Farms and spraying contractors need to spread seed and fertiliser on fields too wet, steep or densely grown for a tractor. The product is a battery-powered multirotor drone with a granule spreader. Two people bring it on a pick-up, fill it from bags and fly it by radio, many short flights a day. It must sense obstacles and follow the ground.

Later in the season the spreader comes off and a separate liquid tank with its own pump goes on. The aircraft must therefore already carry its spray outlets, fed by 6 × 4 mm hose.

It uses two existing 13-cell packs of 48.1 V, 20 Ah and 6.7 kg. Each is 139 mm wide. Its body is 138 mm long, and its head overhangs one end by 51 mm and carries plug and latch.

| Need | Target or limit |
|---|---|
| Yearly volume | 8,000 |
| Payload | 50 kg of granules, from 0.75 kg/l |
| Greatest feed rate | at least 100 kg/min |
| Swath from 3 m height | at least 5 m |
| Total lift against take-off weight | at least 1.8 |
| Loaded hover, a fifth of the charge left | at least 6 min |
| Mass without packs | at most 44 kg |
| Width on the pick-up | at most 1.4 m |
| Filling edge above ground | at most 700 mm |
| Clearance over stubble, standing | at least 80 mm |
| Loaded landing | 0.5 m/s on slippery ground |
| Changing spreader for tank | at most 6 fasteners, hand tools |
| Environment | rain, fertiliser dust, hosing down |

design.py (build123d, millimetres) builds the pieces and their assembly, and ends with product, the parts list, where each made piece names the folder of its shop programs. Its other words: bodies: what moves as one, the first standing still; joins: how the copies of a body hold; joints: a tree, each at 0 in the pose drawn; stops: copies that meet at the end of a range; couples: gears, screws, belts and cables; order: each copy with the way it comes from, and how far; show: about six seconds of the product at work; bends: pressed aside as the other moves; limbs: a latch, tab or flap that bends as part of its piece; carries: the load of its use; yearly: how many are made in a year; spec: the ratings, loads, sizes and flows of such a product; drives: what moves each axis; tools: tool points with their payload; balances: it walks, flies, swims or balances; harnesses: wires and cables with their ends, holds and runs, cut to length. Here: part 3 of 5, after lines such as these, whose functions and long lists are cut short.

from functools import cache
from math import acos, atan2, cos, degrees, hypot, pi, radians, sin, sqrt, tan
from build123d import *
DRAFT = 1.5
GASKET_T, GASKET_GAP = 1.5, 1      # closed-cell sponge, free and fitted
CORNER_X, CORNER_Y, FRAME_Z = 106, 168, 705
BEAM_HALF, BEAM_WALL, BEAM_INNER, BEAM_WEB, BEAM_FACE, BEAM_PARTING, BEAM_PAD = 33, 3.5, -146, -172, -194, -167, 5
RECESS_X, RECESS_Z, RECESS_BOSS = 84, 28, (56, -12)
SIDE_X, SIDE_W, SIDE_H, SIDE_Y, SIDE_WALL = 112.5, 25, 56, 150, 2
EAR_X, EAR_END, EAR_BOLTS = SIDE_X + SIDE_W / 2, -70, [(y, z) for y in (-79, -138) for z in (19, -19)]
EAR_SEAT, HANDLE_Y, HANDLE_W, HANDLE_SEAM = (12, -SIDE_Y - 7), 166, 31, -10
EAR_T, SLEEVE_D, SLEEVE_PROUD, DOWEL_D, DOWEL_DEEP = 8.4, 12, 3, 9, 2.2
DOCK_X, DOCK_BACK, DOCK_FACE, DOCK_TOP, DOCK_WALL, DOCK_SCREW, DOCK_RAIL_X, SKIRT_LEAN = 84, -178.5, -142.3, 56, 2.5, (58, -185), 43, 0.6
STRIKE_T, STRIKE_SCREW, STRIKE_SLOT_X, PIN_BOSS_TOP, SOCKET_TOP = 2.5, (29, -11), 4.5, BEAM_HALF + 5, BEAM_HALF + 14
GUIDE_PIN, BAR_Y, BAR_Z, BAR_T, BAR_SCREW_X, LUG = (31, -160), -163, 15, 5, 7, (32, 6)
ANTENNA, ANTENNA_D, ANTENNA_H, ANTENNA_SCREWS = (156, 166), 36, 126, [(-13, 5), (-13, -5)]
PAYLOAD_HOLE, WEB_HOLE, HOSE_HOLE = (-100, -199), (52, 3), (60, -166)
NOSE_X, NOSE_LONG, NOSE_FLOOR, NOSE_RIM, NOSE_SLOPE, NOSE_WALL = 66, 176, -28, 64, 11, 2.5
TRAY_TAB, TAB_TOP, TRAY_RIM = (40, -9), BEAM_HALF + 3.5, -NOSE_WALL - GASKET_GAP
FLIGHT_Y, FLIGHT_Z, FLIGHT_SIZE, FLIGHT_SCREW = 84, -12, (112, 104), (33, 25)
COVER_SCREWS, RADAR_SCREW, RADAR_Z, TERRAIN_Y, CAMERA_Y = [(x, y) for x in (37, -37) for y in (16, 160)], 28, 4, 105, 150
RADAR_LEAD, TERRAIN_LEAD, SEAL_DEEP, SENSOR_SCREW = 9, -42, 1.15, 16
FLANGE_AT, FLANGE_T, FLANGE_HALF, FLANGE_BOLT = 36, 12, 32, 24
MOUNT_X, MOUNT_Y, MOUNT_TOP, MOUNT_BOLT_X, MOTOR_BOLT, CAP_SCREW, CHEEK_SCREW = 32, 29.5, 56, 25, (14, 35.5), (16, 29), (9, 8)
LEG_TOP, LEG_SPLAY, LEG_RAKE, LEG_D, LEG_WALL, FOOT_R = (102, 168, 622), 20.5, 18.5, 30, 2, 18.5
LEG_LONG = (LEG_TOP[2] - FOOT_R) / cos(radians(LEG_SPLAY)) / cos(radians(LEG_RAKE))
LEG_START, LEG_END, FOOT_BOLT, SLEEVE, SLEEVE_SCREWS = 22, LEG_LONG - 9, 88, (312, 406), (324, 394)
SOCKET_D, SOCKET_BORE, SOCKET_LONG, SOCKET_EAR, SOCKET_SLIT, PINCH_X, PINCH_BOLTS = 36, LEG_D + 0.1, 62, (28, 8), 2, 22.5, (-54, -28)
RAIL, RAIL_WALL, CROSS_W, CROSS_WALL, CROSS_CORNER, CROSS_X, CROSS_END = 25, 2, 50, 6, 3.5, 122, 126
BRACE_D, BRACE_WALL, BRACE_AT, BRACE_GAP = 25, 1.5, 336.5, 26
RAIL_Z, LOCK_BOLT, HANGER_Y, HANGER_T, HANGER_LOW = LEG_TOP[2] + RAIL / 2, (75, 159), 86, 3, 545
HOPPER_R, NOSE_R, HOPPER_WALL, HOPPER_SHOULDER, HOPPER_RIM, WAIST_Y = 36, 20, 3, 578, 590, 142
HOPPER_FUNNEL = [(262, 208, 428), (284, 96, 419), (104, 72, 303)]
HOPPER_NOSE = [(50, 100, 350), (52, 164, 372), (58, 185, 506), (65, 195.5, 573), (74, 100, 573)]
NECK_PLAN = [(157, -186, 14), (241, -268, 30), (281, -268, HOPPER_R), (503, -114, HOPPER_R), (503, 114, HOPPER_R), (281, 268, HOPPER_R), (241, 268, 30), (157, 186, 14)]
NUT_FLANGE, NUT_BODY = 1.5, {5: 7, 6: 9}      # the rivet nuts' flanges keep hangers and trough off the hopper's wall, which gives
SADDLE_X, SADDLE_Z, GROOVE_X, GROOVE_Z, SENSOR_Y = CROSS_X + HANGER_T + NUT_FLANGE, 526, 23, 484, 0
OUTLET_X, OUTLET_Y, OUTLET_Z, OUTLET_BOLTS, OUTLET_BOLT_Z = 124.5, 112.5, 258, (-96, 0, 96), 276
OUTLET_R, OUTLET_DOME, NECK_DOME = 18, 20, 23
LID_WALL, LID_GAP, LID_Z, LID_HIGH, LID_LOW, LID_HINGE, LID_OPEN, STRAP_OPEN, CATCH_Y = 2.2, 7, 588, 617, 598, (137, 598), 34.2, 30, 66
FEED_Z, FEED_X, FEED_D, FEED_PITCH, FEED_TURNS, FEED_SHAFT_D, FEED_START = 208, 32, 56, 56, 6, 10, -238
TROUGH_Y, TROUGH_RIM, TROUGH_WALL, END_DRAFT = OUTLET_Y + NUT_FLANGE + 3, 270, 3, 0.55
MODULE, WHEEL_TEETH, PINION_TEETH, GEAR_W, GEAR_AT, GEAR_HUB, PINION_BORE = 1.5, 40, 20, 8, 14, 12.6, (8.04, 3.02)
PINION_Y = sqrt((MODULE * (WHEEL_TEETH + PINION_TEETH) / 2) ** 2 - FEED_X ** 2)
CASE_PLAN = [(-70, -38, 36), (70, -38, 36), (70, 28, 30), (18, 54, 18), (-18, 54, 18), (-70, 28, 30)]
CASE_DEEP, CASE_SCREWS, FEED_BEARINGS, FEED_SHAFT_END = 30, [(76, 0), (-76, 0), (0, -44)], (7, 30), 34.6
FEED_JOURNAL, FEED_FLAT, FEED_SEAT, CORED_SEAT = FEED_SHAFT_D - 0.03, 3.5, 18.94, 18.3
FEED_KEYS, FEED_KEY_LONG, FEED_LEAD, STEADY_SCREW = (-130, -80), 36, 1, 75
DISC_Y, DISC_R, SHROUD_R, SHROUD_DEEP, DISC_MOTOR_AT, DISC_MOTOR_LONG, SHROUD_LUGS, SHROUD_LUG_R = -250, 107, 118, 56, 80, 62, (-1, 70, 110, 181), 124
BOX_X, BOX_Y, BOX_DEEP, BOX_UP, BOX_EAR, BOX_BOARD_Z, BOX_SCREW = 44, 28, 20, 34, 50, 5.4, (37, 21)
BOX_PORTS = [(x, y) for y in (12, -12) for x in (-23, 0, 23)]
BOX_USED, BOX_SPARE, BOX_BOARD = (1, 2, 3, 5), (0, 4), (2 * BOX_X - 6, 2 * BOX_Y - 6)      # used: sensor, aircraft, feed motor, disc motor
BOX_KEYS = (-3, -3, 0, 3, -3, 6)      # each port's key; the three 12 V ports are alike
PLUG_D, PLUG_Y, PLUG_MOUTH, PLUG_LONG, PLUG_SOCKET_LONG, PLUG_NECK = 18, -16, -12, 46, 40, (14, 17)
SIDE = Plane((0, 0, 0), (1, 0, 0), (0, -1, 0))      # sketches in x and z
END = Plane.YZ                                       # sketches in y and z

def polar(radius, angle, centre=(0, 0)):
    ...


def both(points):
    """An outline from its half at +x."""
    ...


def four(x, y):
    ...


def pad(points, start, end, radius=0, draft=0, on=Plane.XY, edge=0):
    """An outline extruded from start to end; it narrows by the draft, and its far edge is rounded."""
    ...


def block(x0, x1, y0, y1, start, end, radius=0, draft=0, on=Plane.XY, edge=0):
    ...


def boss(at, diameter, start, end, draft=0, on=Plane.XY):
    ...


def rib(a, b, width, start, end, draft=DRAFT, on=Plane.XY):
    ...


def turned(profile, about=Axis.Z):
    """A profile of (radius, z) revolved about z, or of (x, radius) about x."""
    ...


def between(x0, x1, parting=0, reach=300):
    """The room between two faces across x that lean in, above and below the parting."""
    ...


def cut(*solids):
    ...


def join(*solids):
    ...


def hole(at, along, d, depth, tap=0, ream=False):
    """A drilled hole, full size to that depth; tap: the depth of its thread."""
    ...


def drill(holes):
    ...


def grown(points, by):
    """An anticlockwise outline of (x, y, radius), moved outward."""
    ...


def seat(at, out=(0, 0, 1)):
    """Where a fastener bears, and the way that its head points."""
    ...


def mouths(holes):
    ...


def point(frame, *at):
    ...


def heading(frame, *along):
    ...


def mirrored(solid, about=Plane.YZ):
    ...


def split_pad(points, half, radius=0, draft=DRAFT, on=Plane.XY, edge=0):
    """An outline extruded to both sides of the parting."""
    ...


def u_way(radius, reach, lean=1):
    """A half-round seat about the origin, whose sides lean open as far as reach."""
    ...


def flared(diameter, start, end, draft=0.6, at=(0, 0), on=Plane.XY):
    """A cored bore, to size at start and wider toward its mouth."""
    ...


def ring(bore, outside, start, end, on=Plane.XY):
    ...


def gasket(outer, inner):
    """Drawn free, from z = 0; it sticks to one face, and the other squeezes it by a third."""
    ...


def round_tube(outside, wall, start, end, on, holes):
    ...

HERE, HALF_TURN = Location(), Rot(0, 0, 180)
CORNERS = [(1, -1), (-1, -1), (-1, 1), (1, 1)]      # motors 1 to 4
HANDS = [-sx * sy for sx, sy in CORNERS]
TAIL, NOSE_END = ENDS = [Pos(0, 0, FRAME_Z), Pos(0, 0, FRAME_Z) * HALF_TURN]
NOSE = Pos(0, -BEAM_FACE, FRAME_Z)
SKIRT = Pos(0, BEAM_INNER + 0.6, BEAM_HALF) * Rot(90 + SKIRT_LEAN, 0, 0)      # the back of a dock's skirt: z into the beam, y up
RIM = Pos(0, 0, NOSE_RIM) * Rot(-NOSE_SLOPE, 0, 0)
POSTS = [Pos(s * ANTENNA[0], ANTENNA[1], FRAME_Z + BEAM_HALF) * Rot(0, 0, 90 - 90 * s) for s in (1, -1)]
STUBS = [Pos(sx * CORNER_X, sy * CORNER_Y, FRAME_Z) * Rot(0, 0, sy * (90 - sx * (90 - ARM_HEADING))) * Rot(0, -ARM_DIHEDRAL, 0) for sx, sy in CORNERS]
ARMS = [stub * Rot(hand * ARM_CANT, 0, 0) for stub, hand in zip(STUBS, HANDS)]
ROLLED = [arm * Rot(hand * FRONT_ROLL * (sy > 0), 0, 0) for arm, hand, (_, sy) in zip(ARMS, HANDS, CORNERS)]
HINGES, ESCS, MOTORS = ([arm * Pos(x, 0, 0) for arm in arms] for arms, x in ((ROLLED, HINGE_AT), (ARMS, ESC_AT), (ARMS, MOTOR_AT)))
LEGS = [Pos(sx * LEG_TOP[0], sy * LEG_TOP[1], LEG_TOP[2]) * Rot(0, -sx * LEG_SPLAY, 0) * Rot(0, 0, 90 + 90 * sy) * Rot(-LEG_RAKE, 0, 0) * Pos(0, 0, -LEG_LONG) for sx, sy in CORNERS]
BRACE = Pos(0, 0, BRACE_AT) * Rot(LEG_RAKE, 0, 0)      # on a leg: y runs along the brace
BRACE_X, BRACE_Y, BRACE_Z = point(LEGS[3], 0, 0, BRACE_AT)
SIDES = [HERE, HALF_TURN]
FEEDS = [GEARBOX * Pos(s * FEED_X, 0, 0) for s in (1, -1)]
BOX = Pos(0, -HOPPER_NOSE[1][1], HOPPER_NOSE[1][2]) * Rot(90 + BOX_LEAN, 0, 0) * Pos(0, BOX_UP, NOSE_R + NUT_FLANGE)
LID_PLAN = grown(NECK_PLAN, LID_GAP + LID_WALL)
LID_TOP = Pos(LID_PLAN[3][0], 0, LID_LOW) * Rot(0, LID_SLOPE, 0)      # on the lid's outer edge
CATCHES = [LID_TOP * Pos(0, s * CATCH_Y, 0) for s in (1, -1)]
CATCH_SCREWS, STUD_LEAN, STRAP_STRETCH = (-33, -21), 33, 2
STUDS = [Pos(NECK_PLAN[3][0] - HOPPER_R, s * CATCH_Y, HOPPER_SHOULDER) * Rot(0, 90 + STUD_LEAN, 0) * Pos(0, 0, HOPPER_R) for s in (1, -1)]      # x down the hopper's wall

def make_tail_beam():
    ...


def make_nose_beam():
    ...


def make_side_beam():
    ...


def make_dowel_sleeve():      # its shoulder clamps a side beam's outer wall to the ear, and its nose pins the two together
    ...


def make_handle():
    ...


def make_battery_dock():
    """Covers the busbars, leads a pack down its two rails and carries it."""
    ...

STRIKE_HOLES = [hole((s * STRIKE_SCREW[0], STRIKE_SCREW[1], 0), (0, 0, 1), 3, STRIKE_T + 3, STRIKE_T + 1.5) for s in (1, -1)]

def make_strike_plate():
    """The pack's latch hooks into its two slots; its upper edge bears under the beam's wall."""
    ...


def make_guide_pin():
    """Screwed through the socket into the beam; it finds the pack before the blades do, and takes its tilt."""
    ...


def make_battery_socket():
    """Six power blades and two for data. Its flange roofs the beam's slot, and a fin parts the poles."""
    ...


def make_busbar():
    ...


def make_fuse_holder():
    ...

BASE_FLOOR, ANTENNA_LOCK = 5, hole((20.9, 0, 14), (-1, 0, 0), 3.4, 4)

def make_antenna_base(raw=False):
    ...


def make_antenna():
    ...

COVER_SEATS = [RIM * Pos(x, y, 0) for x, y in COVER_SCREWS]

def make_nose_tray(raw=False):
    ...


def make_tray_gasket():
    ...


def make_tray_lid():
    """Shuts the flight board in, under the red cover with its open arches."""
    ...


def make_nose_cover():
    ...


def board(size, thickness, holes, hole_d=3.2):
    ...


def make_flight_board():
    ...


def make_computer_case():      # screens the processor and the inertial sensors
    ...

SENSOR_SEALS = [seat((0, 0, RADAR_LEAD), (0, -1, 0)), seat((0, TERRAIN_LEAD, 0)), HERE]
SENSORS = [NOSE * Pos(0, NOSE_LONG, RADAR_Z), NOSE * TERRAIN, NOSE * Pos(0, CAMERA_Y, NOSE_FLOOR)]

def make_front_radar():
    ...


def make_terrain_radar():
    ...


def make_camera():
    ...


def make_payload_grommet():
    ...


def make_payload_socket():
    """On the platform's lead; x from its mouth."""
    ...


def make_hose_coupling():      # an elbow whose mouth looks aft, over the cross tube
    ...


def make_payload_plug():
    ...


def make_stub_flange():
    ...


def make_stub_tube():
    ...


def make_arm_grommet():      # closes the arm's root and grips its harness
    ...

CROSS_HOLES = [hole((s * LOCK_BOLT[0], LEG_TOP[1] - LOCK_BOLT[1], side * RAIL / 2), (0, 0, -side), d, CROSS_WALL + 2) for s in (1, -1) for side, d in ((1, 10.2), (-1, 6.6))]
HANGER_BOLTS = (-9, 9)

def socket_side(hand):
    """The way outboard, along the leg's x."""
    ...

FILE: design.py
LEG_HOLES = [*[hole((0, s * LEG_D / 2, FOOT_BOLT), (0, -s, 0), 5.2, 4) for s in (1, -1)], *[hole((0, -LEG_D / 2, z), (0, 1, 0), 3.3, 4) for z in SLEEVE_SCREWS]]


def make_leg():
    return round_tube(LEG_D, LEG_WALL, LEG_START, LEG_END, Plane.XY, LEG_HOLES)


SLEEVE_HOLES = [*[hole((0, -18, z), (0, 1, 0), 4.5, 5) for z in SLEEVE_SCREWS], hole(point(BRACE, 0, BRACE_GAP + 14, -15.5), heading(BRACE, 0, 0, 1), 4.5, 5)]


def sleeve_bores():
    """The leg's bore from both ends, and the cradle that the brace lies in."""
    return [*[flared(LEG_D + 0.3, sum(SLEEVE) / 2, z, 0.5) for z in (SLEEVE[0] - 60, SLEEVE[1] + 60)], BRACE * pad(u_way(BRACE_D / 2 + 0.02, 17), -1, BRACE_GAP + 40, on=SIDE)]


def make_leg_sleeve(raw=False):
    *bores, cradle = sleeve_bores()
    with BuildPart() as part:
        join(BRACE * boss((0, 0), BRACE_D + 6, 0, BRACE_GAP + 24, on=SIDE))
        cut(cradle)
        join(turned([(0, SLEEVE[0]), (17, SLEEVE[0]), (18, SLEEVE[0] + 1), (18, SLEEVE[1] - 1), (17, SLEEVE[1]), (0, SLEEVE[1])]))
        cut(*bores)
        if not raw:
            drill(SLEEVE_HOLES)
    return part.part


BRACE_HALF = BRACE_Y - BRACE_GAP
BRACE_HOLES = [hole((0, s * (BRACE_HALF - 14), -BRACE_D / 2), (0, 0, 1), 3.3, 4) for s in (1, -1)]


def make_brace():      # ties the legs, and the hopper lies on it
    return round_tube(BRACE_D, BRACE_WALL, -BRACE_HALF, BRACE_HALF, SIDE, BRACE_HOLES)


FOOT_HOLES = [hole((0, s * 18, FOOT_BOLT), (0, -s, 0), 5.2, 5) for s in (1, -1)]


def sole_slot():
    return (block(-4, 4, -40, 41, -80, 40, 3.5, 0.5) & Rot(LEG_RAKE, 0, 0) * block(-20, 20, -150, 150, -150, 8)).solid()


def make_foot(raw=False):
    with BuildPart() as sole:
        join(Rot(90 + LEG_RAKE, 0, 0) * turned([(0, -62), (FOOT_R, -62, 15), (FOOT_R, 62, 15), (0, 62)]))
        cut(*[Rot(LEG_RAKE, 0, 0) * block(-70, 70, -30, 0.8 - FOOT_R, s * 10, 0, 0, 1, END) for s in (1, -1)])
        cut(sole_slot())
    with BuildPart() as part:
        join(sole.part, boss((0, 0), 36, 0, 100), *split_pad([(-40, 0), (38, 24), (16, 62), (-16, 52)], 2, on=END))
        cut(boss((0, 0), LEG_D - 0.7, LEG_START, 101), sole_slot() & block(-9, 9, -25, 25, -9, 30))
        if not raw:
            drill(FOOT_HOLES)
    return part.part


HANGER_HALF, HANGER_EAR, HANGER_BEND, EAR_TIP = 18, 8, 3, 7.5
EAR_Y = HANGER_HALF + 3 + HANGER_BEND      # from the hanger's middle to the inner face of its ear
HANGER_OUTLINE = [(-HANGER_HALF, HANGER_LOW - 9, 4), (HANGER_HALF, HANGER_LOW - 9, 4), (HANGER_HALF, RAIL_Z + 10, 4), (-HANGER_HALF, RAIL_Z + 10, 4)]
HANGER_PIERCED = [((0, HANGER_LOW), 6.6), *[((y, RAIL_Z), 5.5) for y in HANGER_BOLTS]]


def hanger(hand):
    """Hangs the hopper from the side rail; its ear carries the lid."""
    t, r, reach, z = HANGER_T, HANGER_BEND, LID_HINGE[0] - CROSS_X, LID_HINGE[1]
    with BuildPart() as part:
        join(pad(HANGER_OUTLINE, 0, t, on=END))
        join(pad([(0, 0), (0, hand * (EAR_Y + t), r + t), (reach + EAR_TIP, hand * (EAR_Y + t)), (reach + EAR_TIP, hand * EAR_Y), (t, hand * EAR_Y, r), (t, 0)], z - HANGER_EAR, z + HANGER_EAR))
        cut(*[boss(at, d, 0, t, on=END) for at, d in HANGER_PIERCED], boss((reach, z), 5.2, hand * EAR_Y, hand * (EAR_Y + t), on=SIDE))
    return part.part


def make_hanger_right():
    return hanger(1)


def make_hanger_left():
    return hanger(-1)


# ---------------------------------------------------------------- hopper
HOPPER_HOLES = [*[hole((x, y, HANGER_LOW), (x / abs(x), 0, 0), NUT_BODY[6], 5) for x, y in four(SADDLE_X, HANGER_Y)],
                *[hole((x, s * OUTLET_Y, OUTLET_BOLT_Z), (0, -s, 0), NUT_BODY[5], 5) for s in (1, -1) for x in OUTLET_BOLTS],
                *[hole(point(BOX, *at, -NUT_FLANGE), heading(BOX, 0, 0, -1), NUT_BODY[5], 5) for at in ((BOX_EAR, 0), (-BOX_EAR, 0), (45, 92), (-45, 92))],
                *[hole(point(side * at, 0, 0, 0), heading(side * at, 0, 0, -1), 5.5, 5) for side in SIDES for at in STUDS],
                hole((0, SENSOR_Y, GROOVE_Z), (0, 0, -1), 12.5, 5)]


def rounded_hull(points, radius):
    """The convex body on these points, grown by the radius."""
    with BuildPart() as hull:
        ConvexPolyhedron(points)
        offset(amount=radius, kind=Kind.ARC)
    return hull.part


def blend(body, tool, radius, mode=Mode.ADD):
    """Joins or cuts, and rounds the seam."""
    result = (body.fuse(tool) if mode == Mode.ADD else body.cut(tool)).solid()
    skins = [body.shell(), tool.shell()]
    return result.fillet(radius, [e for e in result.edges() if (e @ 0.5).Z < HOPPER_RIM + 19 and all(skin.distance_to(e @ 0.5) < 0.01 for skin in skins)])


@cache
def hopper_body(inset=0):
    """The closed moulding, with the domes that are cut off to open it; inset gives the room inside."""
    (x0, y0, r0), (x1, y1, r1) = NECK_PLAN[:2]
    band = [(x, y, z) for x, y, _ in grown(NECK_PLAN, -HOPPER_R)[2:4] for z in (HOPPER_SHOULDER, 680)]
    body = rounded_hull([(a, b, z) for x, y, z in HOPPER_FUNNEL + band for a, b in four(x, y)], HOPPER_R - inset)
    body = body.cut(block(-600, 600, -400, 400, HOPPER_RIM + NECK_DOME - inset, 800)).solid()
    waist = grown(both([(2 * x1 - x0, 2 * y1 - y0, 5), (x0 - (y0 + WAIST_Y) * (x1 - x0) / (y1 - y0), -WAIST_Y, 20)]), inset)
    for side in SIDES:
        body = blend(body, side * pad(waist, 200, 800), r1 - inset, Mode.SUBTRACT)
    body = blend(body, block(inset - OUTLET_X, OUTLET_X - inset, inset - OUTLET_Y, OUTLET_Y - inset, OUTLET_Z - OUTLET_DOME + inset, 350, OUTLET_R - inset), 11 + inset)
    body = blend(body, rounded_hull([(a, b, z) for x, y, z in HOPPER_NOSE for a, b in four(x, y)], NOSE_R - inset).solid(), 11 + inset)
    saddle = both([(GROOVE_X, GROOVE_Z, 10), (GROOVE_X + 4, SADDLE_Z, 18), (SADDLE_X, SADDLE_Z, 10), (SADDLE_X, HANGER_LOW + 21, 18), (x0, HOPPER_SHOULDER, 10), (x0, 700, 5)])
    return blend(body, pad(grown(saddle, inset), -400, 400, on=SIDE), r0 - inset, Mode.SUBTRACT)


def make_hopper():
    with BuildPart() as part:
        join(hopper_body())
        cut(hopper_body(HOPPER_WALL))
        add(block(-600, 600, -400, 400, OUTLET_Z, HOPPER_RIM), mode=Mode.INTERSECT)
        drill(HOPPER_HOLES)
    return part.part


LUG_Y = HANGER_Y + EAR_Y + HANGER_T + 0.3
LID_HOLES = [*[hole((LID_HINGE[0], s * (LUG_Y + 5), LID_HINGE[1]), (0, -s, 0), 5.3, 6) for s in (1, -1)],
             *[hole(point(at, x, 0, 0), heading(at, 0, 0, -1), 3.1, 4) for at in CATCHES for x in CATCH_SCREWS]]


def lid_dome(inset):
    dome = pad(grown(LID_PLAN, -inset), LID_Z, LID_HIGH + 5, draft=8).cut(LID_TOP * block(-500, 100, -400, 400, -inset, 100)).solid()
    return dome.fillet(6 - inset, max((f for f in dome.faces() if f.normal_at().Z > 0.9), key=lambda f: f.area).edges())


def neck_band(outer, inner, start, end, draft=0):
    """A band along the hopper's neck, measured outward from the neck's outer face."""
    along = lambda by: grown(LID_PLAN, by - LID_WALL - LID_GAP)
    return pad(along(outer), start, end, draft=draft).cut(pad(along(inner), end, start, draft=draft))


def make_lid(raw=False):
    x, z = LID_HINGE
    with BuildPart() as room:
        join(lid_dome(LID_WALL))
        cut(neck_band(-0.2, -2.4, LID_HIGH, HOPPER_RIM + 3.4, 0.6))      # the rib that presses on the seal
        cut(*[rib((170, y), (430, y), 2, LID_HIGH, LID_LOW - 3, 0.6) for y in (-110, 0, 110)])
    with BuildPart() as part:
        join(lid_dome(0))
        lug = pad([(x - 5, LID_Z), (x + 16, LID_Z), (x + 16, z + 9), (x - 4.5, z + 5.5, 5)], -200, 200, on=SIDE)
        join(*mirrored((lug & block(x - 20, x + 30, LUG_Y - 0.2, LUG_Y + 5, LID_Z, LID_HIGH, 0, 0.6)).solid(), Plane.XZ))
        cut(room.part)
        if not raw:
            drill(LID_HOLES)
    return part.part


def make_lid_seal():      # squeezed by a third
    with BuildPart() as part:
        join(neck_band(3.4, -HOPPER_WALL - 3.4, HOPPER_RIM - 5, HOPPER_RIM + 5))
        cut(neck_band(-0.7, 0.7 - HOPPER_WALL, HOPPER_RIM - 6, HOPPER_RIM))
    return part.part


STRAP_EYE = CATCHES[0].inverse() * STUDS[0]
CATCH_HOLES = [*[hole((x, 0, 4), (0, 0, -1), 3.1, 5) for x in CATCH_SCREWS], hole(point(STRAP_EYE, -STRAP_STRETCH, 0, 5.2), heading(STRAP_EYE, 0, 0, -1), 6, 5)]


def make_lid_catch(raw=False):
    """A rubber strap whose eye is stretched over a stud on the hopper."""
    tail = lambda along, off, r: (*point(STRAP_EYE, along, 0, off)[::2], r)
    with BuildPart() as part:
        join(pad([(-40, 0), (1, 0, 6), (1, -17.5, 2), tail(-8, 1.2, 0), tail(9, 1.2, 6), tail(21, 7, 1), tail(19.4, 10, 1), tail(8, 5.2, 3), tail(-8, 5.2, 0), (5, -18.8, 6), (5, 4, 10), (-40, 4, 2)], -11, 11, on=SIDE))
        if not raw:
            drill(CATCH_HOLES)
    return part.part


def make_strap_stud():
    with BuildPart() as part:
        join(turned([(0, -10), (2.5, -10), (2.5, 0), (5, 0), (5, 1), (2.5, 1), (2.5, 5.4), (4.5, 5.4), (3, 8), (0, 8)]))
        cut(hexagon(3, 6, 8))
    return part.part


def rivet_nut(d):      # closed at its end; set from outside, it folds out behind the hopper's wall
    r, back = NUT_BODY[d] / 2, -HOPPER_WALL
    with BuildPart() as part:
        join(turned([(0, -17.5), (r, -17.5), (r, back - 1.6), (r + 3.5, back - 1.6), (r + 3.5, back), (r + 0.02, back), (r + 0.02, 0), (r + 2.5, 0), (r + 2.5, NUT_FLANGE),
                     (d / 2 + 0.2, NUT_FLANGE), (d / 2 + 0.2, back - 1), (d / 2, back - 1), (d / 2, -16.5), (0, -16.5)]))
    return part.part


def make_outlet_seal():      # fills the play between the hopper's outlet and the trough
    low, high = OUTLET_Z + 2, TROUGH_RIM - 1
    with BuildPart() as part:
        join(pad([(x, y, 0.5) for x, y in four(OUTLET_X + NUT_FLANGE + 0.25, OUTLET_Y + NUT_FLANGE + 0.1)], low, high))
        cut(pad([(x, y, OUTLET_R - 0.2) for x, y in four(OUTLET_X - 0.2, OUTLET_Y - 0.2)], low, high))
    return part.part


def make_level_sensor():
    with BuildPart() as part:
        join(turned([(0, -150), (4, -150), (4, -14), (6, -14), (6, 0), (17, 0), (19, 26), (20.5, 26), (20.5, 36), (18, 39), (0, 39)]), block(-14, 4, -12, 8, 39, 47, 3))
    return part.part


# ---------------------------------------------------------------- feeder
def stadium(grow):
    return [(x, y, FEED_D / 2 + grow - 1) for x, y in four(FEED_X + FEED_D / 2 + grow, FEED_D / 2 + grow)]


TUBE_LONG, TUBE_SCREW_Y, SPIGOT, FLANGE_FOOT = -DISC_Y - TROUGH_Y, -TROUGH_Y - 12, 22, -54
TUBE_TIP = 7 - TUBE_LONG * tan(radians(0.5))
TROUGH_HOLES = [hole((x, TUBE_SCREW_Y, z), (0, 0, -z / abs(z)), 3.4, 5) for x, z in four(8, FEED_D / 2 + TUBE_TIP + 3.4)[::2]]


def trough_section(inset):
    top, r = TROUGH_RIM - FEED_Z + inset, FEED_D / 2 + 2.5 + TROUGH_WALL - inset
    return both([(FEED_X + r - 0.5, -r, r - 1), (FEED_X + r + 1, 14 + 0.6 * inset, 6), (OUTLET_X + NUT_FLANGE + 2.9 - inset, OUTLET_Z - FEED_Z - 3 + 0.6 * inset, 2), (OUTLET_X + NUT_FLANGE + 3.2 - inset, top)])


def trough_hollow():
    inside = TROUGH_Y - TROUGH_WALL
    return (pad(trough_section(TROUGH_WALL), -TROUGH_Y, TROUGH_Y, on=SIDE) & block(-200, 200, -inside, inside, TROUGH_RIM - FEED_Z + 1, -60, 0, END_DRAFT)).solid()


def trough_ports(side):
    """The openings in the trough's front (1) or rear wall."""
    inside = TROUGH_Y - TROUGH_WALL
    z = OUTLET_BOLT_Z - FEED_Z
    bolts = [block(x - 4, x + 4, z - 2.75, z + 2.75, side * inside, side * 130, 2.7, on=SIDE) for x in OUTLET_BOLTS]      # slots, for the hopper's shrinkage
    if side > 0:
        return [*bolts, *mirrored(boss((FEED_X, 0), 12, inside - 2, 130, on=SIDE)), *[boss(at, 5.5, inside - 2, 130, on=SIDE) for at in CASE_SCREWS]]
    return [*bolts, pad(stadium(2.2), -TROUGH_Y - 1, 2 - inside, draft=0.5, on=SIDE)]

def make_trough(raw=False):
    top, inside = TROUGH_RIM - FEED_Z, TROUGH_Y - TROUGH_WALL
    with BuildPart() as part:
        join(pad(trough_section(0), -TROUGH_Y, TROUGH_Y, on=SIDE), block(-OUTLET_X - 7.5, OUTLET_X + 7.5, -TROUGH_Y, TROUGH_Y, top - 2.5, top))
        join(*[pad([(x - 12, top - 1), (x + 12, top - 1), (x + 8, top + 14, 7), (x - 8, top + 14, 7)], s * inside, s * TROUGH_Y, on=SIDE) for s in (1, -1) for x in OUTLET_BOLTS])
        join(pad(stadium(TUBE_TIP + 3.5), -TROUGH_Y, -TROUGH_Y - SPIGOT, draft=0.5, on=SIDE))
        ends = pad(both([(72, -40, 38), (74, 30)]), -TROUGH_Y, 2 - inside, on=SIDE), pad(both([(14, -53, 8), (82, -30, 20), (85, 35)]), inside - 2, TROUGH_Y, on=SIDE)
        join(*[end.cut(block(-200, 200, -inside, inside, FLANGE_FOOT, top, 0, END_DRAFT)) for end in ends])
        cut(trough_hollow())
        cut(pad(stadium(TUBE_TIP + 0.3), -TROUGH_Y - SPIGOT, -TROUGH_Y, draft=0.5, on=SIDE), *trough_ports(1), *trough_ports(-1))
        if not raw:
            drill(TROUGH_HOLES)
    return part.part


FEED_TUBE_HOLES = [hole((x, y, DISC_Y - TUBE_SCREW_Y), (0, -y / abs(y), 0), 4, 5) for x, y in four(8, FEED_D / 2 + TUBE_TIP + 0.1)[::2]]
LUG_SPOTS = [polar(SHROUD_LUG_R, a) for a in SHROUD_LUGS]


def make_feed_tube(raw=False):
    with BuildPart() as part:
        join(boss((0, 0), 2 * SHROUD_R, 0, -3) & block(-130, 130, -14, 130, -3, 0), boss((0, 0), 180, 0, -3), pad(stadium(7), 0, -TUBE_LONG, draft=0.5))
        join(*[boss(at, 14, 0, -3) for at in LUG_SPOTS], *[boss(at, 10.5, -3, -9, 2) for at in LUG_SPOTS], *mirrored(boss((STEADY_SCREW, 0), 8.5, -3, -5, 2)))
        join(*[rib((x, 33), (x, 100), 3, -2, -60, 0.6) & pad([(30, 0), (100, 0), (100, -4), (30, -60)], -60, 60, on=END) for x in (-28, 28)])
        cut(pad(stadium(4.2), 0, -TUBE_LONG, draft=0.5), *[boss(at, 5, 0, -9) for at in LUG_SPOTS], *mirrored(boss((STEADY_SCREW, 0), 4, 0, -5)))
        if not raw:
            drill(FEED_TUBE_HOLES)
    return part.part


STEADY_T, STEADY_DEEP = 2, -7


def make_auger_steady():      # bridges the feed tube's mouth, and bears the free ends of both augers
    reach = FEED_D / 2 + 4.1
    with BuildPart() as part:
        join(rib((-FEED_X - reach + 0.2, 0), (FEED_X + reach - 0.2, 0), 3, STEADY_T, STEADY_DEEP, 0.6), *mirrored(rib((FEED_X, -reach), (FEED_X, reach), 3, STEADY_T, STEADY_DEEP, 0.6)))
        join(*mirrored(boss((FEED_X, 0), 16.5, STEADY_T, STEADY_DEEP, 0.6)), *mirrored(block(FEED_X + reach - 6, STEADY_SCREW + 5, -5, 5, STEADY_T, 0, 3)))
        r = FEED_JOURNAL / 2 + 0.12
        cut(*mirrored(Pos(FEED_X, 0, 0) * turned([(0, STEADY_T), (r, STEADY_T), (r + 0.07, STEADY_DEEP + 1.2), (r + 1.2, STEADY_DEEP), (0, STEADY_DEEP)])), *mirrored(boss((STEADY_SCREW, 0), 3.4, 0, STEADY_T)))
    return part.part


SCREW_TIP, SCREW_HEEL, FEED_SHAFT_TIP = FEED_START - TROUGH_Y - 4, -6, DISC_Y - TROUGH_Y - STEADY_T
FEED_SHAFT_HOLES = [hole((0, 0, FEED_SHAFT_END), (0, 0, -1), 4, 13, 10.5)]


def make_feed_screw():      # each half turn is a flat vane, so that it leaves a two-part mould
    r, start, shaft = FEED_D / 2, SCREW_TIP + 4, make_feed_shaft()
    with BuildPart() as part:
        for k in range(2 * FEED_TURNS):
            s, z = (-1) ** k, start + k * FEED_PITCH / 2
            join(rib((s * (r + 2), z - 1), (-s * (r + 2), z + FEED_PITCH / 2 + 1), 3.6, 0, s * (r + 1), 1, SIDE))
            join(pad([(-s * 6, z + FEED_PITCH / 4 + 3), (-s * r, z + FEED_PITCH / 2), (-s * 6, z + 3 * FEED_PITCH / 4 - 3)], -1.2, 1.2, on=SIDE))
        add(boss((0, 0), FEED_D, SCREW_TIP, SCREW_HEEL), mode=Mode.INTERSECT)
        join(turned([(0, SCREW_TIP), (7, SCREW_TIP), (8.5, SCREW_TIP + 1), (8.5, SCREW_HEEL - 1), (7, SCREW_HEEL), (0, SCREW_HEEL)]))
        cut(shaft)
    return part.part


def make_feed_shaft():      # with its end screw out, it pulls aft through gear and bearings
    with BuildPart() as part:
        join(boss((0, 0), FEED_JOURNAL, FEED_SHAFT_TIP, FEED_SHAFT_END))
        chamfer(part.edges().filter_by(GeomType.CIRCLE), FEED_LEAD)
        cut(block(FEED_FLAT, 9, -9, 9, GEAR_HUB, FEED_SHAFT_END))
        cut(*[block(FEED_FLAT, 9, -9, 9, z, z + FEED_KEY_LONG) for z in FEED_KEYS])      # the auger is moulded into these flats, which take its torque and thrust
        drill(FEED_SHAFT_HOLES)
    return part.part


def gear(teeth, start, end, backlash=0.2):
    pitch_r = MODULE * teeth / 2
    base, tip, root = pitch_r * cos(radians(20)), pitch_r + MODULE, pitch_r - 1.25 * MODULE
    involute = lambda r: tan(acos(base / r)) - acos(base / r)
    half = lambda r: degrees((pi * MODULE / 2 - backlash / 2) / (2 * pitch_r) + involute(pitch_r) - involute(max(r, base)))
    first, edges = max(root, base), []
    for k in range(teeth):
        a, after = k * 360 / teeth, (k + 1) * 360 / teeth
        for s in (-1, 1):
            edges.append(Edge.make_three_point_arc(*[polar(r, a + s * half(r)) for r in (first, (first + tip) / 2, tip)]))
            if root < base:
                edges.append(Edge.make_line(polar(root, a + s * half(root)), polar(base, a + s * half(base))))
        edges += [Edge.make_line(polar(tip, a - half(tip)), polar(tip, a + half(tip))), Edge.make_line(polar(root, a + half(root)), polar(root, after - half(root)))]
    return Solid.extrude(Pos(0, 0, start) * Face(Wire(edges)), (0, 0, end - start))


MESH_ANGLE = degrees(atan2(PINION_Y, FEED_X))
WHEEL_TURNS = [a + 180 / WHEEL_TEETH + (a + 180) * PINION_TEETH / WHEEL_TEETH for a in (180 - MESH_ANGLE, MESH_ANGLE)]
WHEELS = [at * Rot(0, 0, 90 + turn % (360 / WHEEL_TEETH)) for at, turn in zip(FEEDS, WHEEL_TURNS)]


def make_feed_wheel():
    low, high = GEAR_HUB, FEED_BEARINGS[1]
    with BuildPart() as part:
        join(gear(WHEEL_TEETH, GEAR_AT, GEAR_AT + GEAR_W))
        cut(boss((0, 0), 49, GEAR_AT, GEAR_AT + 2.5, 3), boss((0, 0), 49, GEAR_AT + GEAR_W, GEAR_AT + GEAR_W - 2.5, 3))
        join(turned([(0, low), (6.4, low), (6.5, low + 0.8), (8.3, low + 1), (8.5, GEAR_AT + 4), (8.2, high - 1), (6.5, high - 0.8), (6.4, high), (0, high)]))
        cut(*[flared(FEED_JOURNAL + 0.12, GEAR_AT + GEAR_W, z, 0.5).cut(block(FEED_FLAT + 0.06, 9, -9, 9, GEAR_AT + GEAR_W, z, 0, 0.5)) for z in (5, 35)])
        cut(turned([(0, low), (5.7, low), (3.2, low + 2.5), (0, low + 2.5)]))      # leads the shaft in
    return part.part


def d_shaft(diameter, flat, start, end):
    return boss((0, 0), diameter, start, end).cut(block(flat, diameter, -diameter, diameter, start, end))


def make_feed_pinion():
    with BuildPart() as part:
        join(gear(PINION_TEETH, 0, GEAR_W + 2))
        cut(d_shaft(*PINION_BORE, 0, GEAR_W + 2))
    return part.part


def make_gear_plate(raw=False):
    with BuildPart() as part:
        join(pad(CASE_PLAN, 0, 3), *[boss(at, 16, 0, 3) for at in CASE_SCREWS], *mirrored(boss((FEED_X, 0), 25.5, 3, FEED_BEARINGS[0] + 5, 1)))
        join(pad(grown(CASE_PLAN, -2.6), 3, 5).cut(pad(grown(CASE_PLAN, -4.5), 3, 5)))
        join(*mirrored(Pos(FEED_X, 0, 0) * turned([(21.9, 3), (24.1, 3), (23.9, GEAR_AT + 1.6), (22.1, GEAR_AT + 1.6)])))      # keeps a gear in place while its auger is out
        cut(*[b for s in (1, -1) for b in (flared(CORED_SEAT, FEED_BEARINGS[0], 13, 0.5, (s * FEED_X, 0)), flared(17, 2, 8, 0.5, (s * FEED_X, 0)), boss((s * FEED_X, 0), 12, 0, 3))])
        cut(*[boss(at, 5.5, 0, 3) for at in CASE_SCREWS])
        if not raw:
            cut(*mirrored(boss((FEED_X, 0), FEED_SEAT, FEED_BEARINGS[0], 13)))
    return part.part


FEED_MOTOR_SCREWS = [polar(14, a) for a in (0, 90, 180, 270)]


def make_gear_cover(raw=False):
    top = CASE_DEEP + 3
    with BuildPart() as part:
        join(pad(CASE_PLAN, 3, top, draft=1, edge=3), *[boss(at, 16, 3, 7, 2) for at in CASE_SCREWS], *mirrored(boss((FEED_X, 0), 25, top - 1, top + 6, 2)))
        cut(pad(grown(CASE_PLAN, -2.5), 3, CASE_DEEP, draft=1))
        cut(*[b for s in (1, -1) for b in (flared(CORED_SEAT, FEED_BEARINGS[1] + 5, 28, 0.5, (s * FEED_X, 0)), boss((s * FEED_X, 0), 16, 30, top + 7, 1))])
        cut(*[flared(5.5, 2, 8, 1, at) for at in CASE_SCREWS], boss((0, PINION_Y), 18.2, CASE_DEEP, top), *[boss((x, PINION_Y + y), 3.4, CASE_DEEP, top) for x, y in FEED_MOTOR_SCREWS])
        if not raw:
            cut(*mirrored(boss((FEED_X, 0), FEED_SEAT, FEED_BEARINGS[1] + 5, 28)))
    return part.part


def make_feed_motor():
    with BuildPart() as part:
        join(turned([(4.05, -2), (9, -2), (9, 0), (21, 0), (21, 36), (20, 36), (20, 38), (21, 38), (21, 90), (18, 93), (0, 93), (0, 15), (4.05, 15)]))
        cut(*[boss(at, 3, 0, 8) for at in FEED_MOTOR_SCREWS])
    return part.part


def make_feed_motor_shaft():
    with BuildPart() as part:
        join(boss((0, 0), 8, 15, GEAR_AT + GEAR_W - CASE_DEEP - 2), d_shaft(8, 3, 0, GEAR_AT - CASE_DEEP - 4))
    return part.part


# ---------------------------------------------------------------- spreading disc
DISC_MOTOR_SCREWS, MOTOR_CAP_SCREWS = four(12.5, 12.5), [(0, 17), (0, -17)]
SHROUD_EDGE, SHROUD_STUDS = -14, [(40, 98), (101, 32), (82, 13)]


def shroud_hollow():
    r, deep, top = SHROUD_R, SHROUD_DEEP, DISC_MOTOR_AT - 3
    return turned([(0, 0), (r - 2.8, 0), (r - 3.7, deep - 6.8), (49, deep + 0.2), (28.2, deep + 10), (27.4, top), (0, top)])


def make_shroud():
    r, deep, top = SHROUD_R, SHROUD_DEEP, DISC_MOTOR_AT
    with BuildPart() as ribs:
        join(*[rib(polar(28, a), polar(r - 2, a), 2.8, deep - 8, top, 1) for a in range(0, 181, 30)])
        join(turned([(38.5, deep - 8), (41.5, deep - 8), (41, top), (39, top)]), *[boss(polar(62, a), 7, deep - 8, top, 1) for a in range(30, 151, 30)])
        join(*mirrored(rib((0, 53), (r - 4, 8), 2.8, deep - 8, top, 1)))
        add(turned([(0, 0), (r, 0), (r, deep - 0.5), (30, top - 3), (0, top - 3)]), mode=Mode.INTERSECT)
    with BuildPart() as part:
        join(turned([(0, 0), (r, 0), (r - 1, deep), (r - 3.4, deep), (r - 3.6, deep - 4), (50, deep + 3), (31, deep + 12), (30, top), (0, top)]), ribs.part)
        cut(shroud_hollow())
        add(pad(both([(30, -40, 26), (48, SHROUD_EDGE, 10), (130, SHROUD_EDGE), (130, 130)]), 0, top + 1, draft=0.7), mode=Mode.INTERSECT)
        join(*mirrored(pad([(r - 4.5, 24), (r - 4.5, 20.6), (r + 1.5, 20.6), (r + 20.6, -10.9), (r + 23.4, -9.1), (r + 3.5, 24)], 0, deep - 8, draft=0.6)), *[boss(at, 14, 0, 4, 2) for at in LUG_SPOTS])
        join(*mirrored(boss((99, -7), 10, deep - 4, deep + 3, 2)), *[stud for at in SHROUD_STUDS for stud in mirrored(boss(at, 6, deep - 4, deep + 1, 2))])
        join(*[Rot(0, 0, a) * (rib((r - 1.5, 0), (r + 5, 0), 2.4, 0, 30, 0.6) & pad([(r - 2, 0), (r + 4.5, 0), (r - 1, 30), (r - 2, 30)], -5, 5, on=SIDE)) for a in (60, 90, 120)])
        join(Pos(LUG_SPOTS[1]) * block(-3, 3, 3, 7.3, 0, 3, 0, 1))      # land for the gate, clear of the motor's seat
        cut(*mirrored(boss((99, -7), 5.5, deep + 4, deep - 2, 2)), *[pit for at in SHROUD_STUDS for pit in mirrored(boss(at, 2.6, deep + 2, deep - 1.5, 2))])
        cut(*[flared(4.4, -1, 5, 1, at) for at in LUG_SPOTS], boss((0, 0), 20.2, top - 4, top), *[boss(at, 4.5, top - 4, top) for at in DISC_MOTOR_SCREWS])
    return part.part


DISC_BACK, DISC_HUB = 46, (36, 56)


def make_spreading_disc():
    with BuildPart() as part:
        join(boss((0, 0), 2 * DISC_R, DISC_BACK, DISC_BACK - 3), *[boss((0, 0), 16, DISC_BACK, z, 1) for z in DISC_HUB])
        join(*[rib(polar(24, a - 20), polar(DISC_R + 2, a), 3.4, DISC_BACK, 5, 0.8) for a in range(48, 360, 60)])      # vanes
        join(*[boss(polar(DISC_R - 1, a), 14, DISC_BACK, DISC_BACK - 3) for a in range(8, 360, 20)])
        cut(d_shaft(8.1, 3.05, *DISC_HUB))
    return part.part


def make_disc_motor():
    with BuildPart() as part:
        join(turned([(4.05, -2), (10, -2), (10, 0), (28, 0), (28, 7), (24, 9), (24, DISC_MOTOR_LONG), (0, DISC_MOTOR_LONG), (0, 15), (4.05, 15)]))
        cut(*[boss(at, 4, 0, 9) for at in DISC_MOTOR_SCREWS], *[boss(at, 3, DISC_MOTOR_LONG, DISC_MOTOR_LONG - 8) for at in MOTOR_CAP_SCREWS])
    return part.part


def make_disc_motor_shaft():
    end, shoulder = (z - DISC_MOTOR_AT for z in DISC_HUB)
    with BuildPart() as part:
        join(boss((0, 0), 8, 15, shoulder), d_shaft(8, 3, shoulder, end + 0.3))
        cut(boss((0, 0), 4, end, end + 12))
    return part.part


def motor_cap_hollow():
    with BuildPart() as room:
        join(turned([(0, -22), (24.8, -22), (24.2, 8), (22, 24, 5), (0, 24)]))
        cut(*[flared(10.5, 0, 26, 1, at) for at in MOTOR_CAP_SCREWS])
    return room.part


def make_motor_cap():
    """From the motor's back face."""
    with BuildPart() as part:
        join(turned([(0, -22), (27.2, -22), (26.6, 8), (24, 26.4, 7), (0, 26.4)]))
        cut(motor_cap_hollow(), *[flared(6.4, 2.5, 28, 1, at) for at in MOTOR_CAP_SCREWS], *[boss(at, 3.4, 0, 3) for at in MOTOR_CAP_SCREWS])
        cut(*[block(x - 1.2, x + 1.2, -y, y, 28, 22, 1, 3) for x, y in ((-15, 7), (-10, 12), (-5, 10), (0, 9), (5, 10), (10, 12), (15, 7))])
    return part.part


# ---------------------------------------------------------------- junction box
BOX_RIM = 2.5 + GASKET_GAP
BOX_GASKET = [(x, y, 4) for x, y in four(BOX_X, BOX_Y)], [(x, y, 2) for x, y in four(BOX_SCREW[0] + 3.5, BOX_SCREW[1] + 3.5)]


def make_box_gasket():
    return gasket(*BOX_GASKET)


def make_box_base():
    with BuildPart() as part:
        join(block(-BOX_X, BOX_X, -BOX_Y, BOX_Y, 0, 2.5, 4), block(-BOX_EAR - 7, BOX_EAR + 7, -7, 7, 0, 2.5, 6), *mirrored(boss((BOX_EAR, 0), 11, 2.5, BOX_RIM, 3)))
        join(*[boss(at, 6.5, start, end, 2) for at in four(*BOX_SCREW) for start, end in ((2.5, BOX_BOARD_Z), (0, 0.2 - NUT_FLANGE))])
        cut(*[boss(at, 1.7, 0, BOX_BOARD_Z) for at in four(*BOX_SCREW)], *mirrored(boss((BOX_EAR, 0), 6, 0, BOX_RIM)))
    return part.part


def make_box_cover():
    with BuildPart() as part:
        join(block(-BOX_X, BOX_X, -BOX_Y, BOX_Y, BOX_RIM, BOX_DEEP, 4, DRAFT, edge=2), block(-BOX_EAR - 7, BOX_EAR + 7, -7, 7, BOX_RIM, BOX_RIM + 2.5, 6))
        cut(block(2.2 - BOX_X, BOX_X - 2.2, 2.2 - BOX_Y, BOX_Y - 2.2, BOX_RIM, BOX_DEEP - 3.5, 1, DRAFT))
        join(*[boss((x + a, y + b), 4.8, BOX_DEEP - 3, BOX_DEEP - 4.6, 2) for x, y in BOX_PORTS for a, b in PLUG_SCREWS])
        cut(*[block(x - 8, x + 8, y - 4, y + 4, BOX_DEEP + 1, BOX_DEEP - 4, 1, 1) for x, y in BOX_PORTS])
        cut(*[block(x + key - 1.3, x + key + 1.3, y + 3, y + 6, BOX_DEEP + 1, BOX_DEEP - 4, 0.4, 1) for (x, y), key in zip(BOX_PORTS, BOX_KEYS)])
        cut(*[boss((x + a, y + b), 1.7, BOX_DEEP, BOX_DEEP - 6) for x, y in BOX_PORTS for a, b in PLUG_SCREWS], *mirrored(boss((BOX_EAR, 0), 6, 2, 7)))
    return part.part


PLUG_SCREWS = [(-7.5, 7), (7.5, -7)]


def make_spreader_board():
    return board(BOX_BOARD, 1.6, four(*BOX_SCREW))


def make_box_plug(port, high=10):
    """Its key lets it into its own port, one way round."""
    with BuildPart() as part:
        join(block(-10.5, 10.5, -10, 10, 0, 2, 3), block(-9, 9, -4.5, 4.5, 2, high, 3, edge=1), block(-7.6, 7.6, -3.6, 3.6, -3, 0, 1), block(BOX_KEYS[port] - 1, BOX_KEYS[port] + 1, 3, 5.6, -3, 0))
        cut(*[boss(at, 2.4, 0, 3) for at in PLUG_SCREWS])
    return part.part


GUIDE_HOLES = [hole((PLUG_MOUTH + x, PLUG_Y + 18, -RAIL / 2), (0, 0, 1), 3.5, CROSS_WALL + 2) for x in (8, 40)]
CROSS_HOLES += GUIDE_HOLES


def guide_groove():
    """With a rib that stands in the plug's neck."""
    way = lambda r: Pos(0, PLUG_Y, -PLUG_D / 2) * pad(u_way(r, PLUG_D / 2 + 1), -60, 60, on=END)
    return way(PLUG_D / 2).cut(between(PLUG_MOUTH + PLUG_NECK[0], PLUG_MOUTH + PLUG_NECK[1], -PLUG_D - 1).cut(way(PLUG_D / 2 - 1.3))).solid()


def make_cable_guide():
    """Clamps the payload cable's plug under the cross tube."""
    start, stop = PLUG_MOUTH + 1, PLUG_MOUTH + PLUG_LONG + 1
    with BuildPart() as part:
        join(block(start, stop, PLUG_Y - 13, PLUG_Y + 25, 0, -3, 2), Pos(0, PLUG_Y, -PLUG_D / 2) * pad(u_way(PLUG_D / 2 + 2.8, PLUG_D / 2), -60, 60, on=END) & between(start, stop))
        cut(guide_groove(), *[boss(h["at"][:2], 4.5, 0, -3) for h in GUIDE_HOLES])
    return part.part


# ---------------------------------------------------------------- standard parts
CAP_HEAD = {3: (5.5, 2.5), 4: (7, 3), 5: (8.5, 4), 6: (10, 5), 8: (13, 6)}      # across, key
BUTTON_HEAD = {2.5: (4.7, 1.4, 1.5), 3: (5.7, 1.65, 2), 4: (7.6, 2.2, 2.5), 5: (9.5, 2.75, 3), 6: (10.5, 3.3, 4), 8: (14, 4.4, 5)}      # across, high, key
NUT = {5: (8, 4.7, 6.2), 6: (10, 5.2, 7), 8: (13, 6.8, 9.2), 12: (18, 6, 6)}      # across flats, hexagon, overall


def hexagon(flats, start, end):
    return pad([polar(flats / sqrt(3), a) for a in range(0, 360, 60)], start, end)


@cache
def cap_screw(d, length):
    across, key = CAP_HEAD[d]
    with BuildPart() as part:
        join(turned([(0, -length), (0.4 * d, -length), (d / 2, 0.1 * d - length), (d / 2, 0), (across / 2, 0), (across / 2, 0.9 * d), (across / 2 - 0.1 * d, d), (0, d)]))
        cut(hexagon(key, 0.45 * d, d))
    return part.part


@cache
def button_screw(d, length):
    across, high, key = BUTTON_HEAD[d]
    with BuildPart() as part:
        join(turned([(0, -length), (0.4 * d, -length), (d / 2, 0.1 * d - length), (d / 2, 0), (across / 2, 0), (across / 2, 0.15 * high), (0.38 * across, 0.7 * high, d / 2), (0.4 * d, high), (0, high)]))
        cut(hexagon(key, 0.4 * high, high))
    return part.part


@cache
def tapping_screw(d, length):
    with BuildPart() as part:
        join(turned([(0, -length), (0.1 * d, -length), (d / 2, 0.8 * d - length), (d / 2, 0), (0.95 * d, 0), (0.95 * d, 0.48 * d), (0.62 * d, 0.83 * d), (0, 0.83 * d)]))
        cut(*[Rot(0, 0, a) * block(-0.45 * d, 0.45 * d, -0.1 * d, 0.1 * d, 0.4 * d, d) for a in (0, 90)])
    return part.part


@cache
def nut(d):
    flats, body, high = NUT[d]
    with BuildPart() as part:
        join(hexagon(flats, 0, body), boss((0, 0), 0.9 * flats, 0, high))
        cut(boss((0, 0), d, 0, high))
    return part.part


def spring_pin(d, length):
    """As it sits in its hole; free, it is 0.3 to 0.5 larger."""
    with BuildPart() as part:
        join(boss((0, 0), d + 0.04, 0, length))
        chamfer(part.edges().filter_by(GeomType.CIRCLE), 0.08 * d)
        cut(boss((0, 0), 0.45 * d, 0, length))
    return part.part


def rivet(d, grip):
    with BuildPart() as part:
        join(turned([(0, 0.6 * d), (0.6 * d, 0.5 * d, d / 2), (0.875 * d, 0), (d / 2, 0), (d / 2, -grip), (0.875 * d, -grip), (0.6 * d, -grip - 0.5 * d, d / 2), (0, -grip - 0.6 * d)]))
    return part.part


def placed(piece, frames, spots=(HERE,)):
    return [frame * spot * piece for frame in frames for spot in spots]


UP, DOWN, OUT, IN, LEFT, RIGHT = (0, 0, 1), (0, 0, -1), (1, 0, 0), (-1, 0, 0), (0, 1, 0), (0, -1, 0)
BAR_SEATS = [Plane((0, BAR_Y, s * BAR_Z), (1, 0, 0), LEFT).location for s in (1, -1)]
FRAME_SEATS = [at * seat((s * (EAR_X - SIDE_W - SLEEVE_PROUD), y, z), (-s, 0, 0)) for at in ENDS for s in (1, -1) for y, z in EAR_BOLTS]
FRAME_NUTS = [at * seat((s * (EAR_X + EAR_T - (y - BEAM_INNER + 10) * tan(radians(0.6))), y, z), (s, 0, 0)) for at in ENDS for s in (1, -1) for y, z in EAR_BOLTS]
MODULE_SEATS = [at * seat((LOCK_BOLT[0], s * LOCK_BOLT[1], LEG_TOP[2]), DOWN) for at in SIDES for s in (1, -1)]
FUSES = [TAIL * Plane((-LUG[0], s * (BAR_Y + BAR_T), BAR_Z - LUG[1]), IN, (0, s, 0)).location for s in (1, -1)]
HANGER_SEATS = [seat((CROSS_X - RAIL, s * HANGER_Y + y, RAIL_Z), IN) for s in (1, -1) for y in HANGER_BOLTS]
PORTS = [Pos(x, y, BOX_DEEP) for x, y in BOX_PORTS]
GUIDE = Pos(0, -LEG_TOP[1], LEG_TOP[2])
PAYLOAD, PAYLOAD_WAY = GUIDE * Pos(PLUG_MOUTH, PLUG_Y, -PLUG_D / 2), TAIL * Pos(*PAYLOAD_HOLE, -BEAM_HALF)
COUPLINGS = [TAIL * Pos(s * HOSE_HOLE[0], HOSE_HOLE[1], -BEAM_HALF) for s in (1, -1)]
MOUNT_GRIPS = [(at, x, sx * MOUNT_Y) for at, (sx, _) in zip(MOTORS, CORNERS) for x in (MOUNT_BOLT_X, -MOUNT_BOLT_X)]
PINCHES = [at * Pos(socket_side(hand) * PINCH_X, 0, LEG_LONG + z) for at, hand in zip(LEGS, HANDS) for z in PINCH_BOLTS]
OUTLET_SEATS = [seat((x, s * TROUGH_Y, OUTLET_BOLT_Z), (0, s, 0)) for s in (1, -1) for x in OUTLET_BOLTS]
HANGER_NUTS, TROUGH_NUTS, BOX_NUTS = (mouths(HOPPER_HOLES[a:b]) for a, b in ((0, 4), (4, 10), (10, 14)))

if __name__ == "__main__":
    assembly = Compound(children=[
        TAIL * make_tail_beam(),  # Tail beam-1
        NOSE_END * make_nose_beam(),  # Nose beam-1
        *placed(make_side_beam(), ENDS, [Pos(SIDE_X, 0, 0)]),  # Side beam
        *placed(button_screw(6, 45), FRAME_SEATS),  # Frame bolt
        *placed(nut(6), FRAME_NUTS),  # Frame nut
        *placed(make_dowel_sleeve(), FRAME_SEATS),  # Dowel sleeve
        *placed(make_handle(), [TAIL], [Pos(s * CORNER_X, 0, BEAM_HALF + BEAM_PAD) for s in (1, -1)]),  # Handle
        *placed(cap_screw(6, 12), [TAIL], [Pos(x, y, BEAM_HALF + BEAM_PAD + 4) for x, y in four(CORNER_X, HANDLE_Y)]),  # Handle screw, thread lock
        *placed(make_battery_socket(), ENDS),  # Battery socket
        *placed(make_guide_pin(), ENDS, [Pos(s * GUIDE_PIN[0], GUIDE_PIN[1], SOCKET_TOP) for s in (1, -1)]),  # Guide pin
        *placed(make_busbar(), ENDS, BAR_SEATS),  # Busbar
        *placed(button_screw(5, 10), ENDS, [at * Pos(s * BAR_SCREW_X, 0, BAR_T) for at in BAR_SEATS for s in (1, -1)]),  # Busbar screw
        *placed(button_screw(5, 8), ENDS, [at * Pos(x, y, BAR_T + 1) for at in BAR_SEATS for x, y in four(*LUG)]),  # Terminal screw
        FUSES[0] * make_fuse_holder(),  # Payload fuse-1
        FUSES[1] * make_fuse_holder(),  # Flight fuse-1
        *placed(make_battery_dock(), ENDS),  # Battery dock
        *placed(make_strike_plate(), ENDS, [SKIRT]),  # Strike plate
        *placed(button_screw(3, 6), ENDS, [SKIRT * at * Pos(0, 0, 3) for at in mouths(STRIKE_HOLES)]),  # Strike screw, thread lock
        *placed(button_screw(4, 8), ENDS, [Pos(s * DOCK_SCREW[0], DOCK_SCREW[1], BEAM_HALF + 3) for s in (1, -1)]),  # Dock screw
        *placed(make_antenna_base(), POSTS),  # Antenna base
        *placed(cap_screw(3, 8), POSTS, [Pos(x, y, BASE_FLOOR) for x, y in ANTENNA_SCREWS]),  # Antenna screw
        *placed(make_antenna(), POSTS),  # RTK antenna
        *placed(button_screw(3, 8), POSTS, [seat(ANTENNA_LOCK["at"], OUT)]),  # Antenna lock screw
        *placed(ring(12.6, 14.2, BEAM_FACE - BEAM_WEB, 0, SIDE), [NOSE], [Pos(s * WEB_HOLE[0], 0, WEB_HOLE[1]) for s in (1, -1)]),  # Cable bush
        NOSE * make_nose_tray(),  # Nose tray-1
        *placed(button_screw(5, 35), [NOSE], [seat((s * RECESS_BOSS[0], BEAM_FACE - BEAM_WEB, RECESS_BOSS[1]), RIGHT) for s in (1, -1)]),  # Tray bolt
        *placed(nut(5), [NOSE], [seat((s * RECESS_BOSS[0], 3.35, RECESS_BOSS[1]), LEFT) for s in (1, -1)]),  # Tray nut
        *placed(button_screw(4, 8), [NOSE], [Pos(s * TRAY_TAB[0], TRAY_TAB[1], TAB_TOP) for s in (1, -1)]),  # Tray tab screw
        NOSE * Pos(0, FLIGHT_Y, FLIGHT_Z) * make_flight_board(),  # Flight board-1
        NOSE * Pos(0, FLIGHT_Y, FLIGHT_Z + 1.6) * make_computer_case(),  # Computer case-1
        *placed(tapping_screw(2.9, 13), [NOSE], [Pos(x, FLIGHT_Y + y, FLIGHT_Z + 4.6) for x, y in four(*FLIGHT_SCREW)]),  # Computer screw
        SENSORS[0] * make_front_radar(),  # Front radar-1
        *placed(button_screw(4, 10), [NOSE], [seat((s * RADAR_SCREW, NOSE_LONG - 3.25, RADAR_Z), RIGHT) for s in (1, -1)]),  # Radar screw
        SENSORS[1] * make_terrain_radar(),  # Terrain radar-1
        SENSORS[2] * make_camera(),  # Camera-1
        *placed(button_screw(4, 10), SENSORS[1:], [Pos(s * SENSOR_SCREW, 0, NOSE_WALL) for s in (-1, 1)]),  # Sensor screw
        *placed(Torus(6.75, 0.75), [at * groove for at, groove in zip(SENSORS, SENSOR_SEALS)], [Pos(0, 0, -SEAL_DEEP / 2)]),  # Sensor seal
        NOSE * RIM * Pos(0, 0, -NOSE_WALL - GASKET_T) * make_tray_gasket(),  # Tray gasket-1
        NOSE * RIM * make_tray_lid(),  # Tray lid-1
        NOSE * RIM * make_nose_cover(),  # Nose cover-1
        *placed(tapping_screw(2.9, 13), [NOSE], [at * Pos(0, 0, 2) for at in COVER_SEATS]),  # Cover screw
        PAYLOAD * make_payload_socket(),  # Payload socket-1
        PAYLOAD_WAY * make_payload_grommet(),  # Payload grommet-1
        PAYLOAD * make_payload_plug(),  # Payload plug-1
        *placed(make_hose_coupling(), COUPLINGS),  # Hose coupling

        *placed(make_stub_flange(), STUBS, [Pos(FLANGE_AT, 0, 0) * Rot(0, 90, 0)]),  # Stub flange
        *placed(make_stub_tube(), ROLLED),  # Stub tube
        *placed(make_arm_grommet(), ARMS, [Pos(FLANGE_AT + 2, 0, 0)]),  # Arm grommet
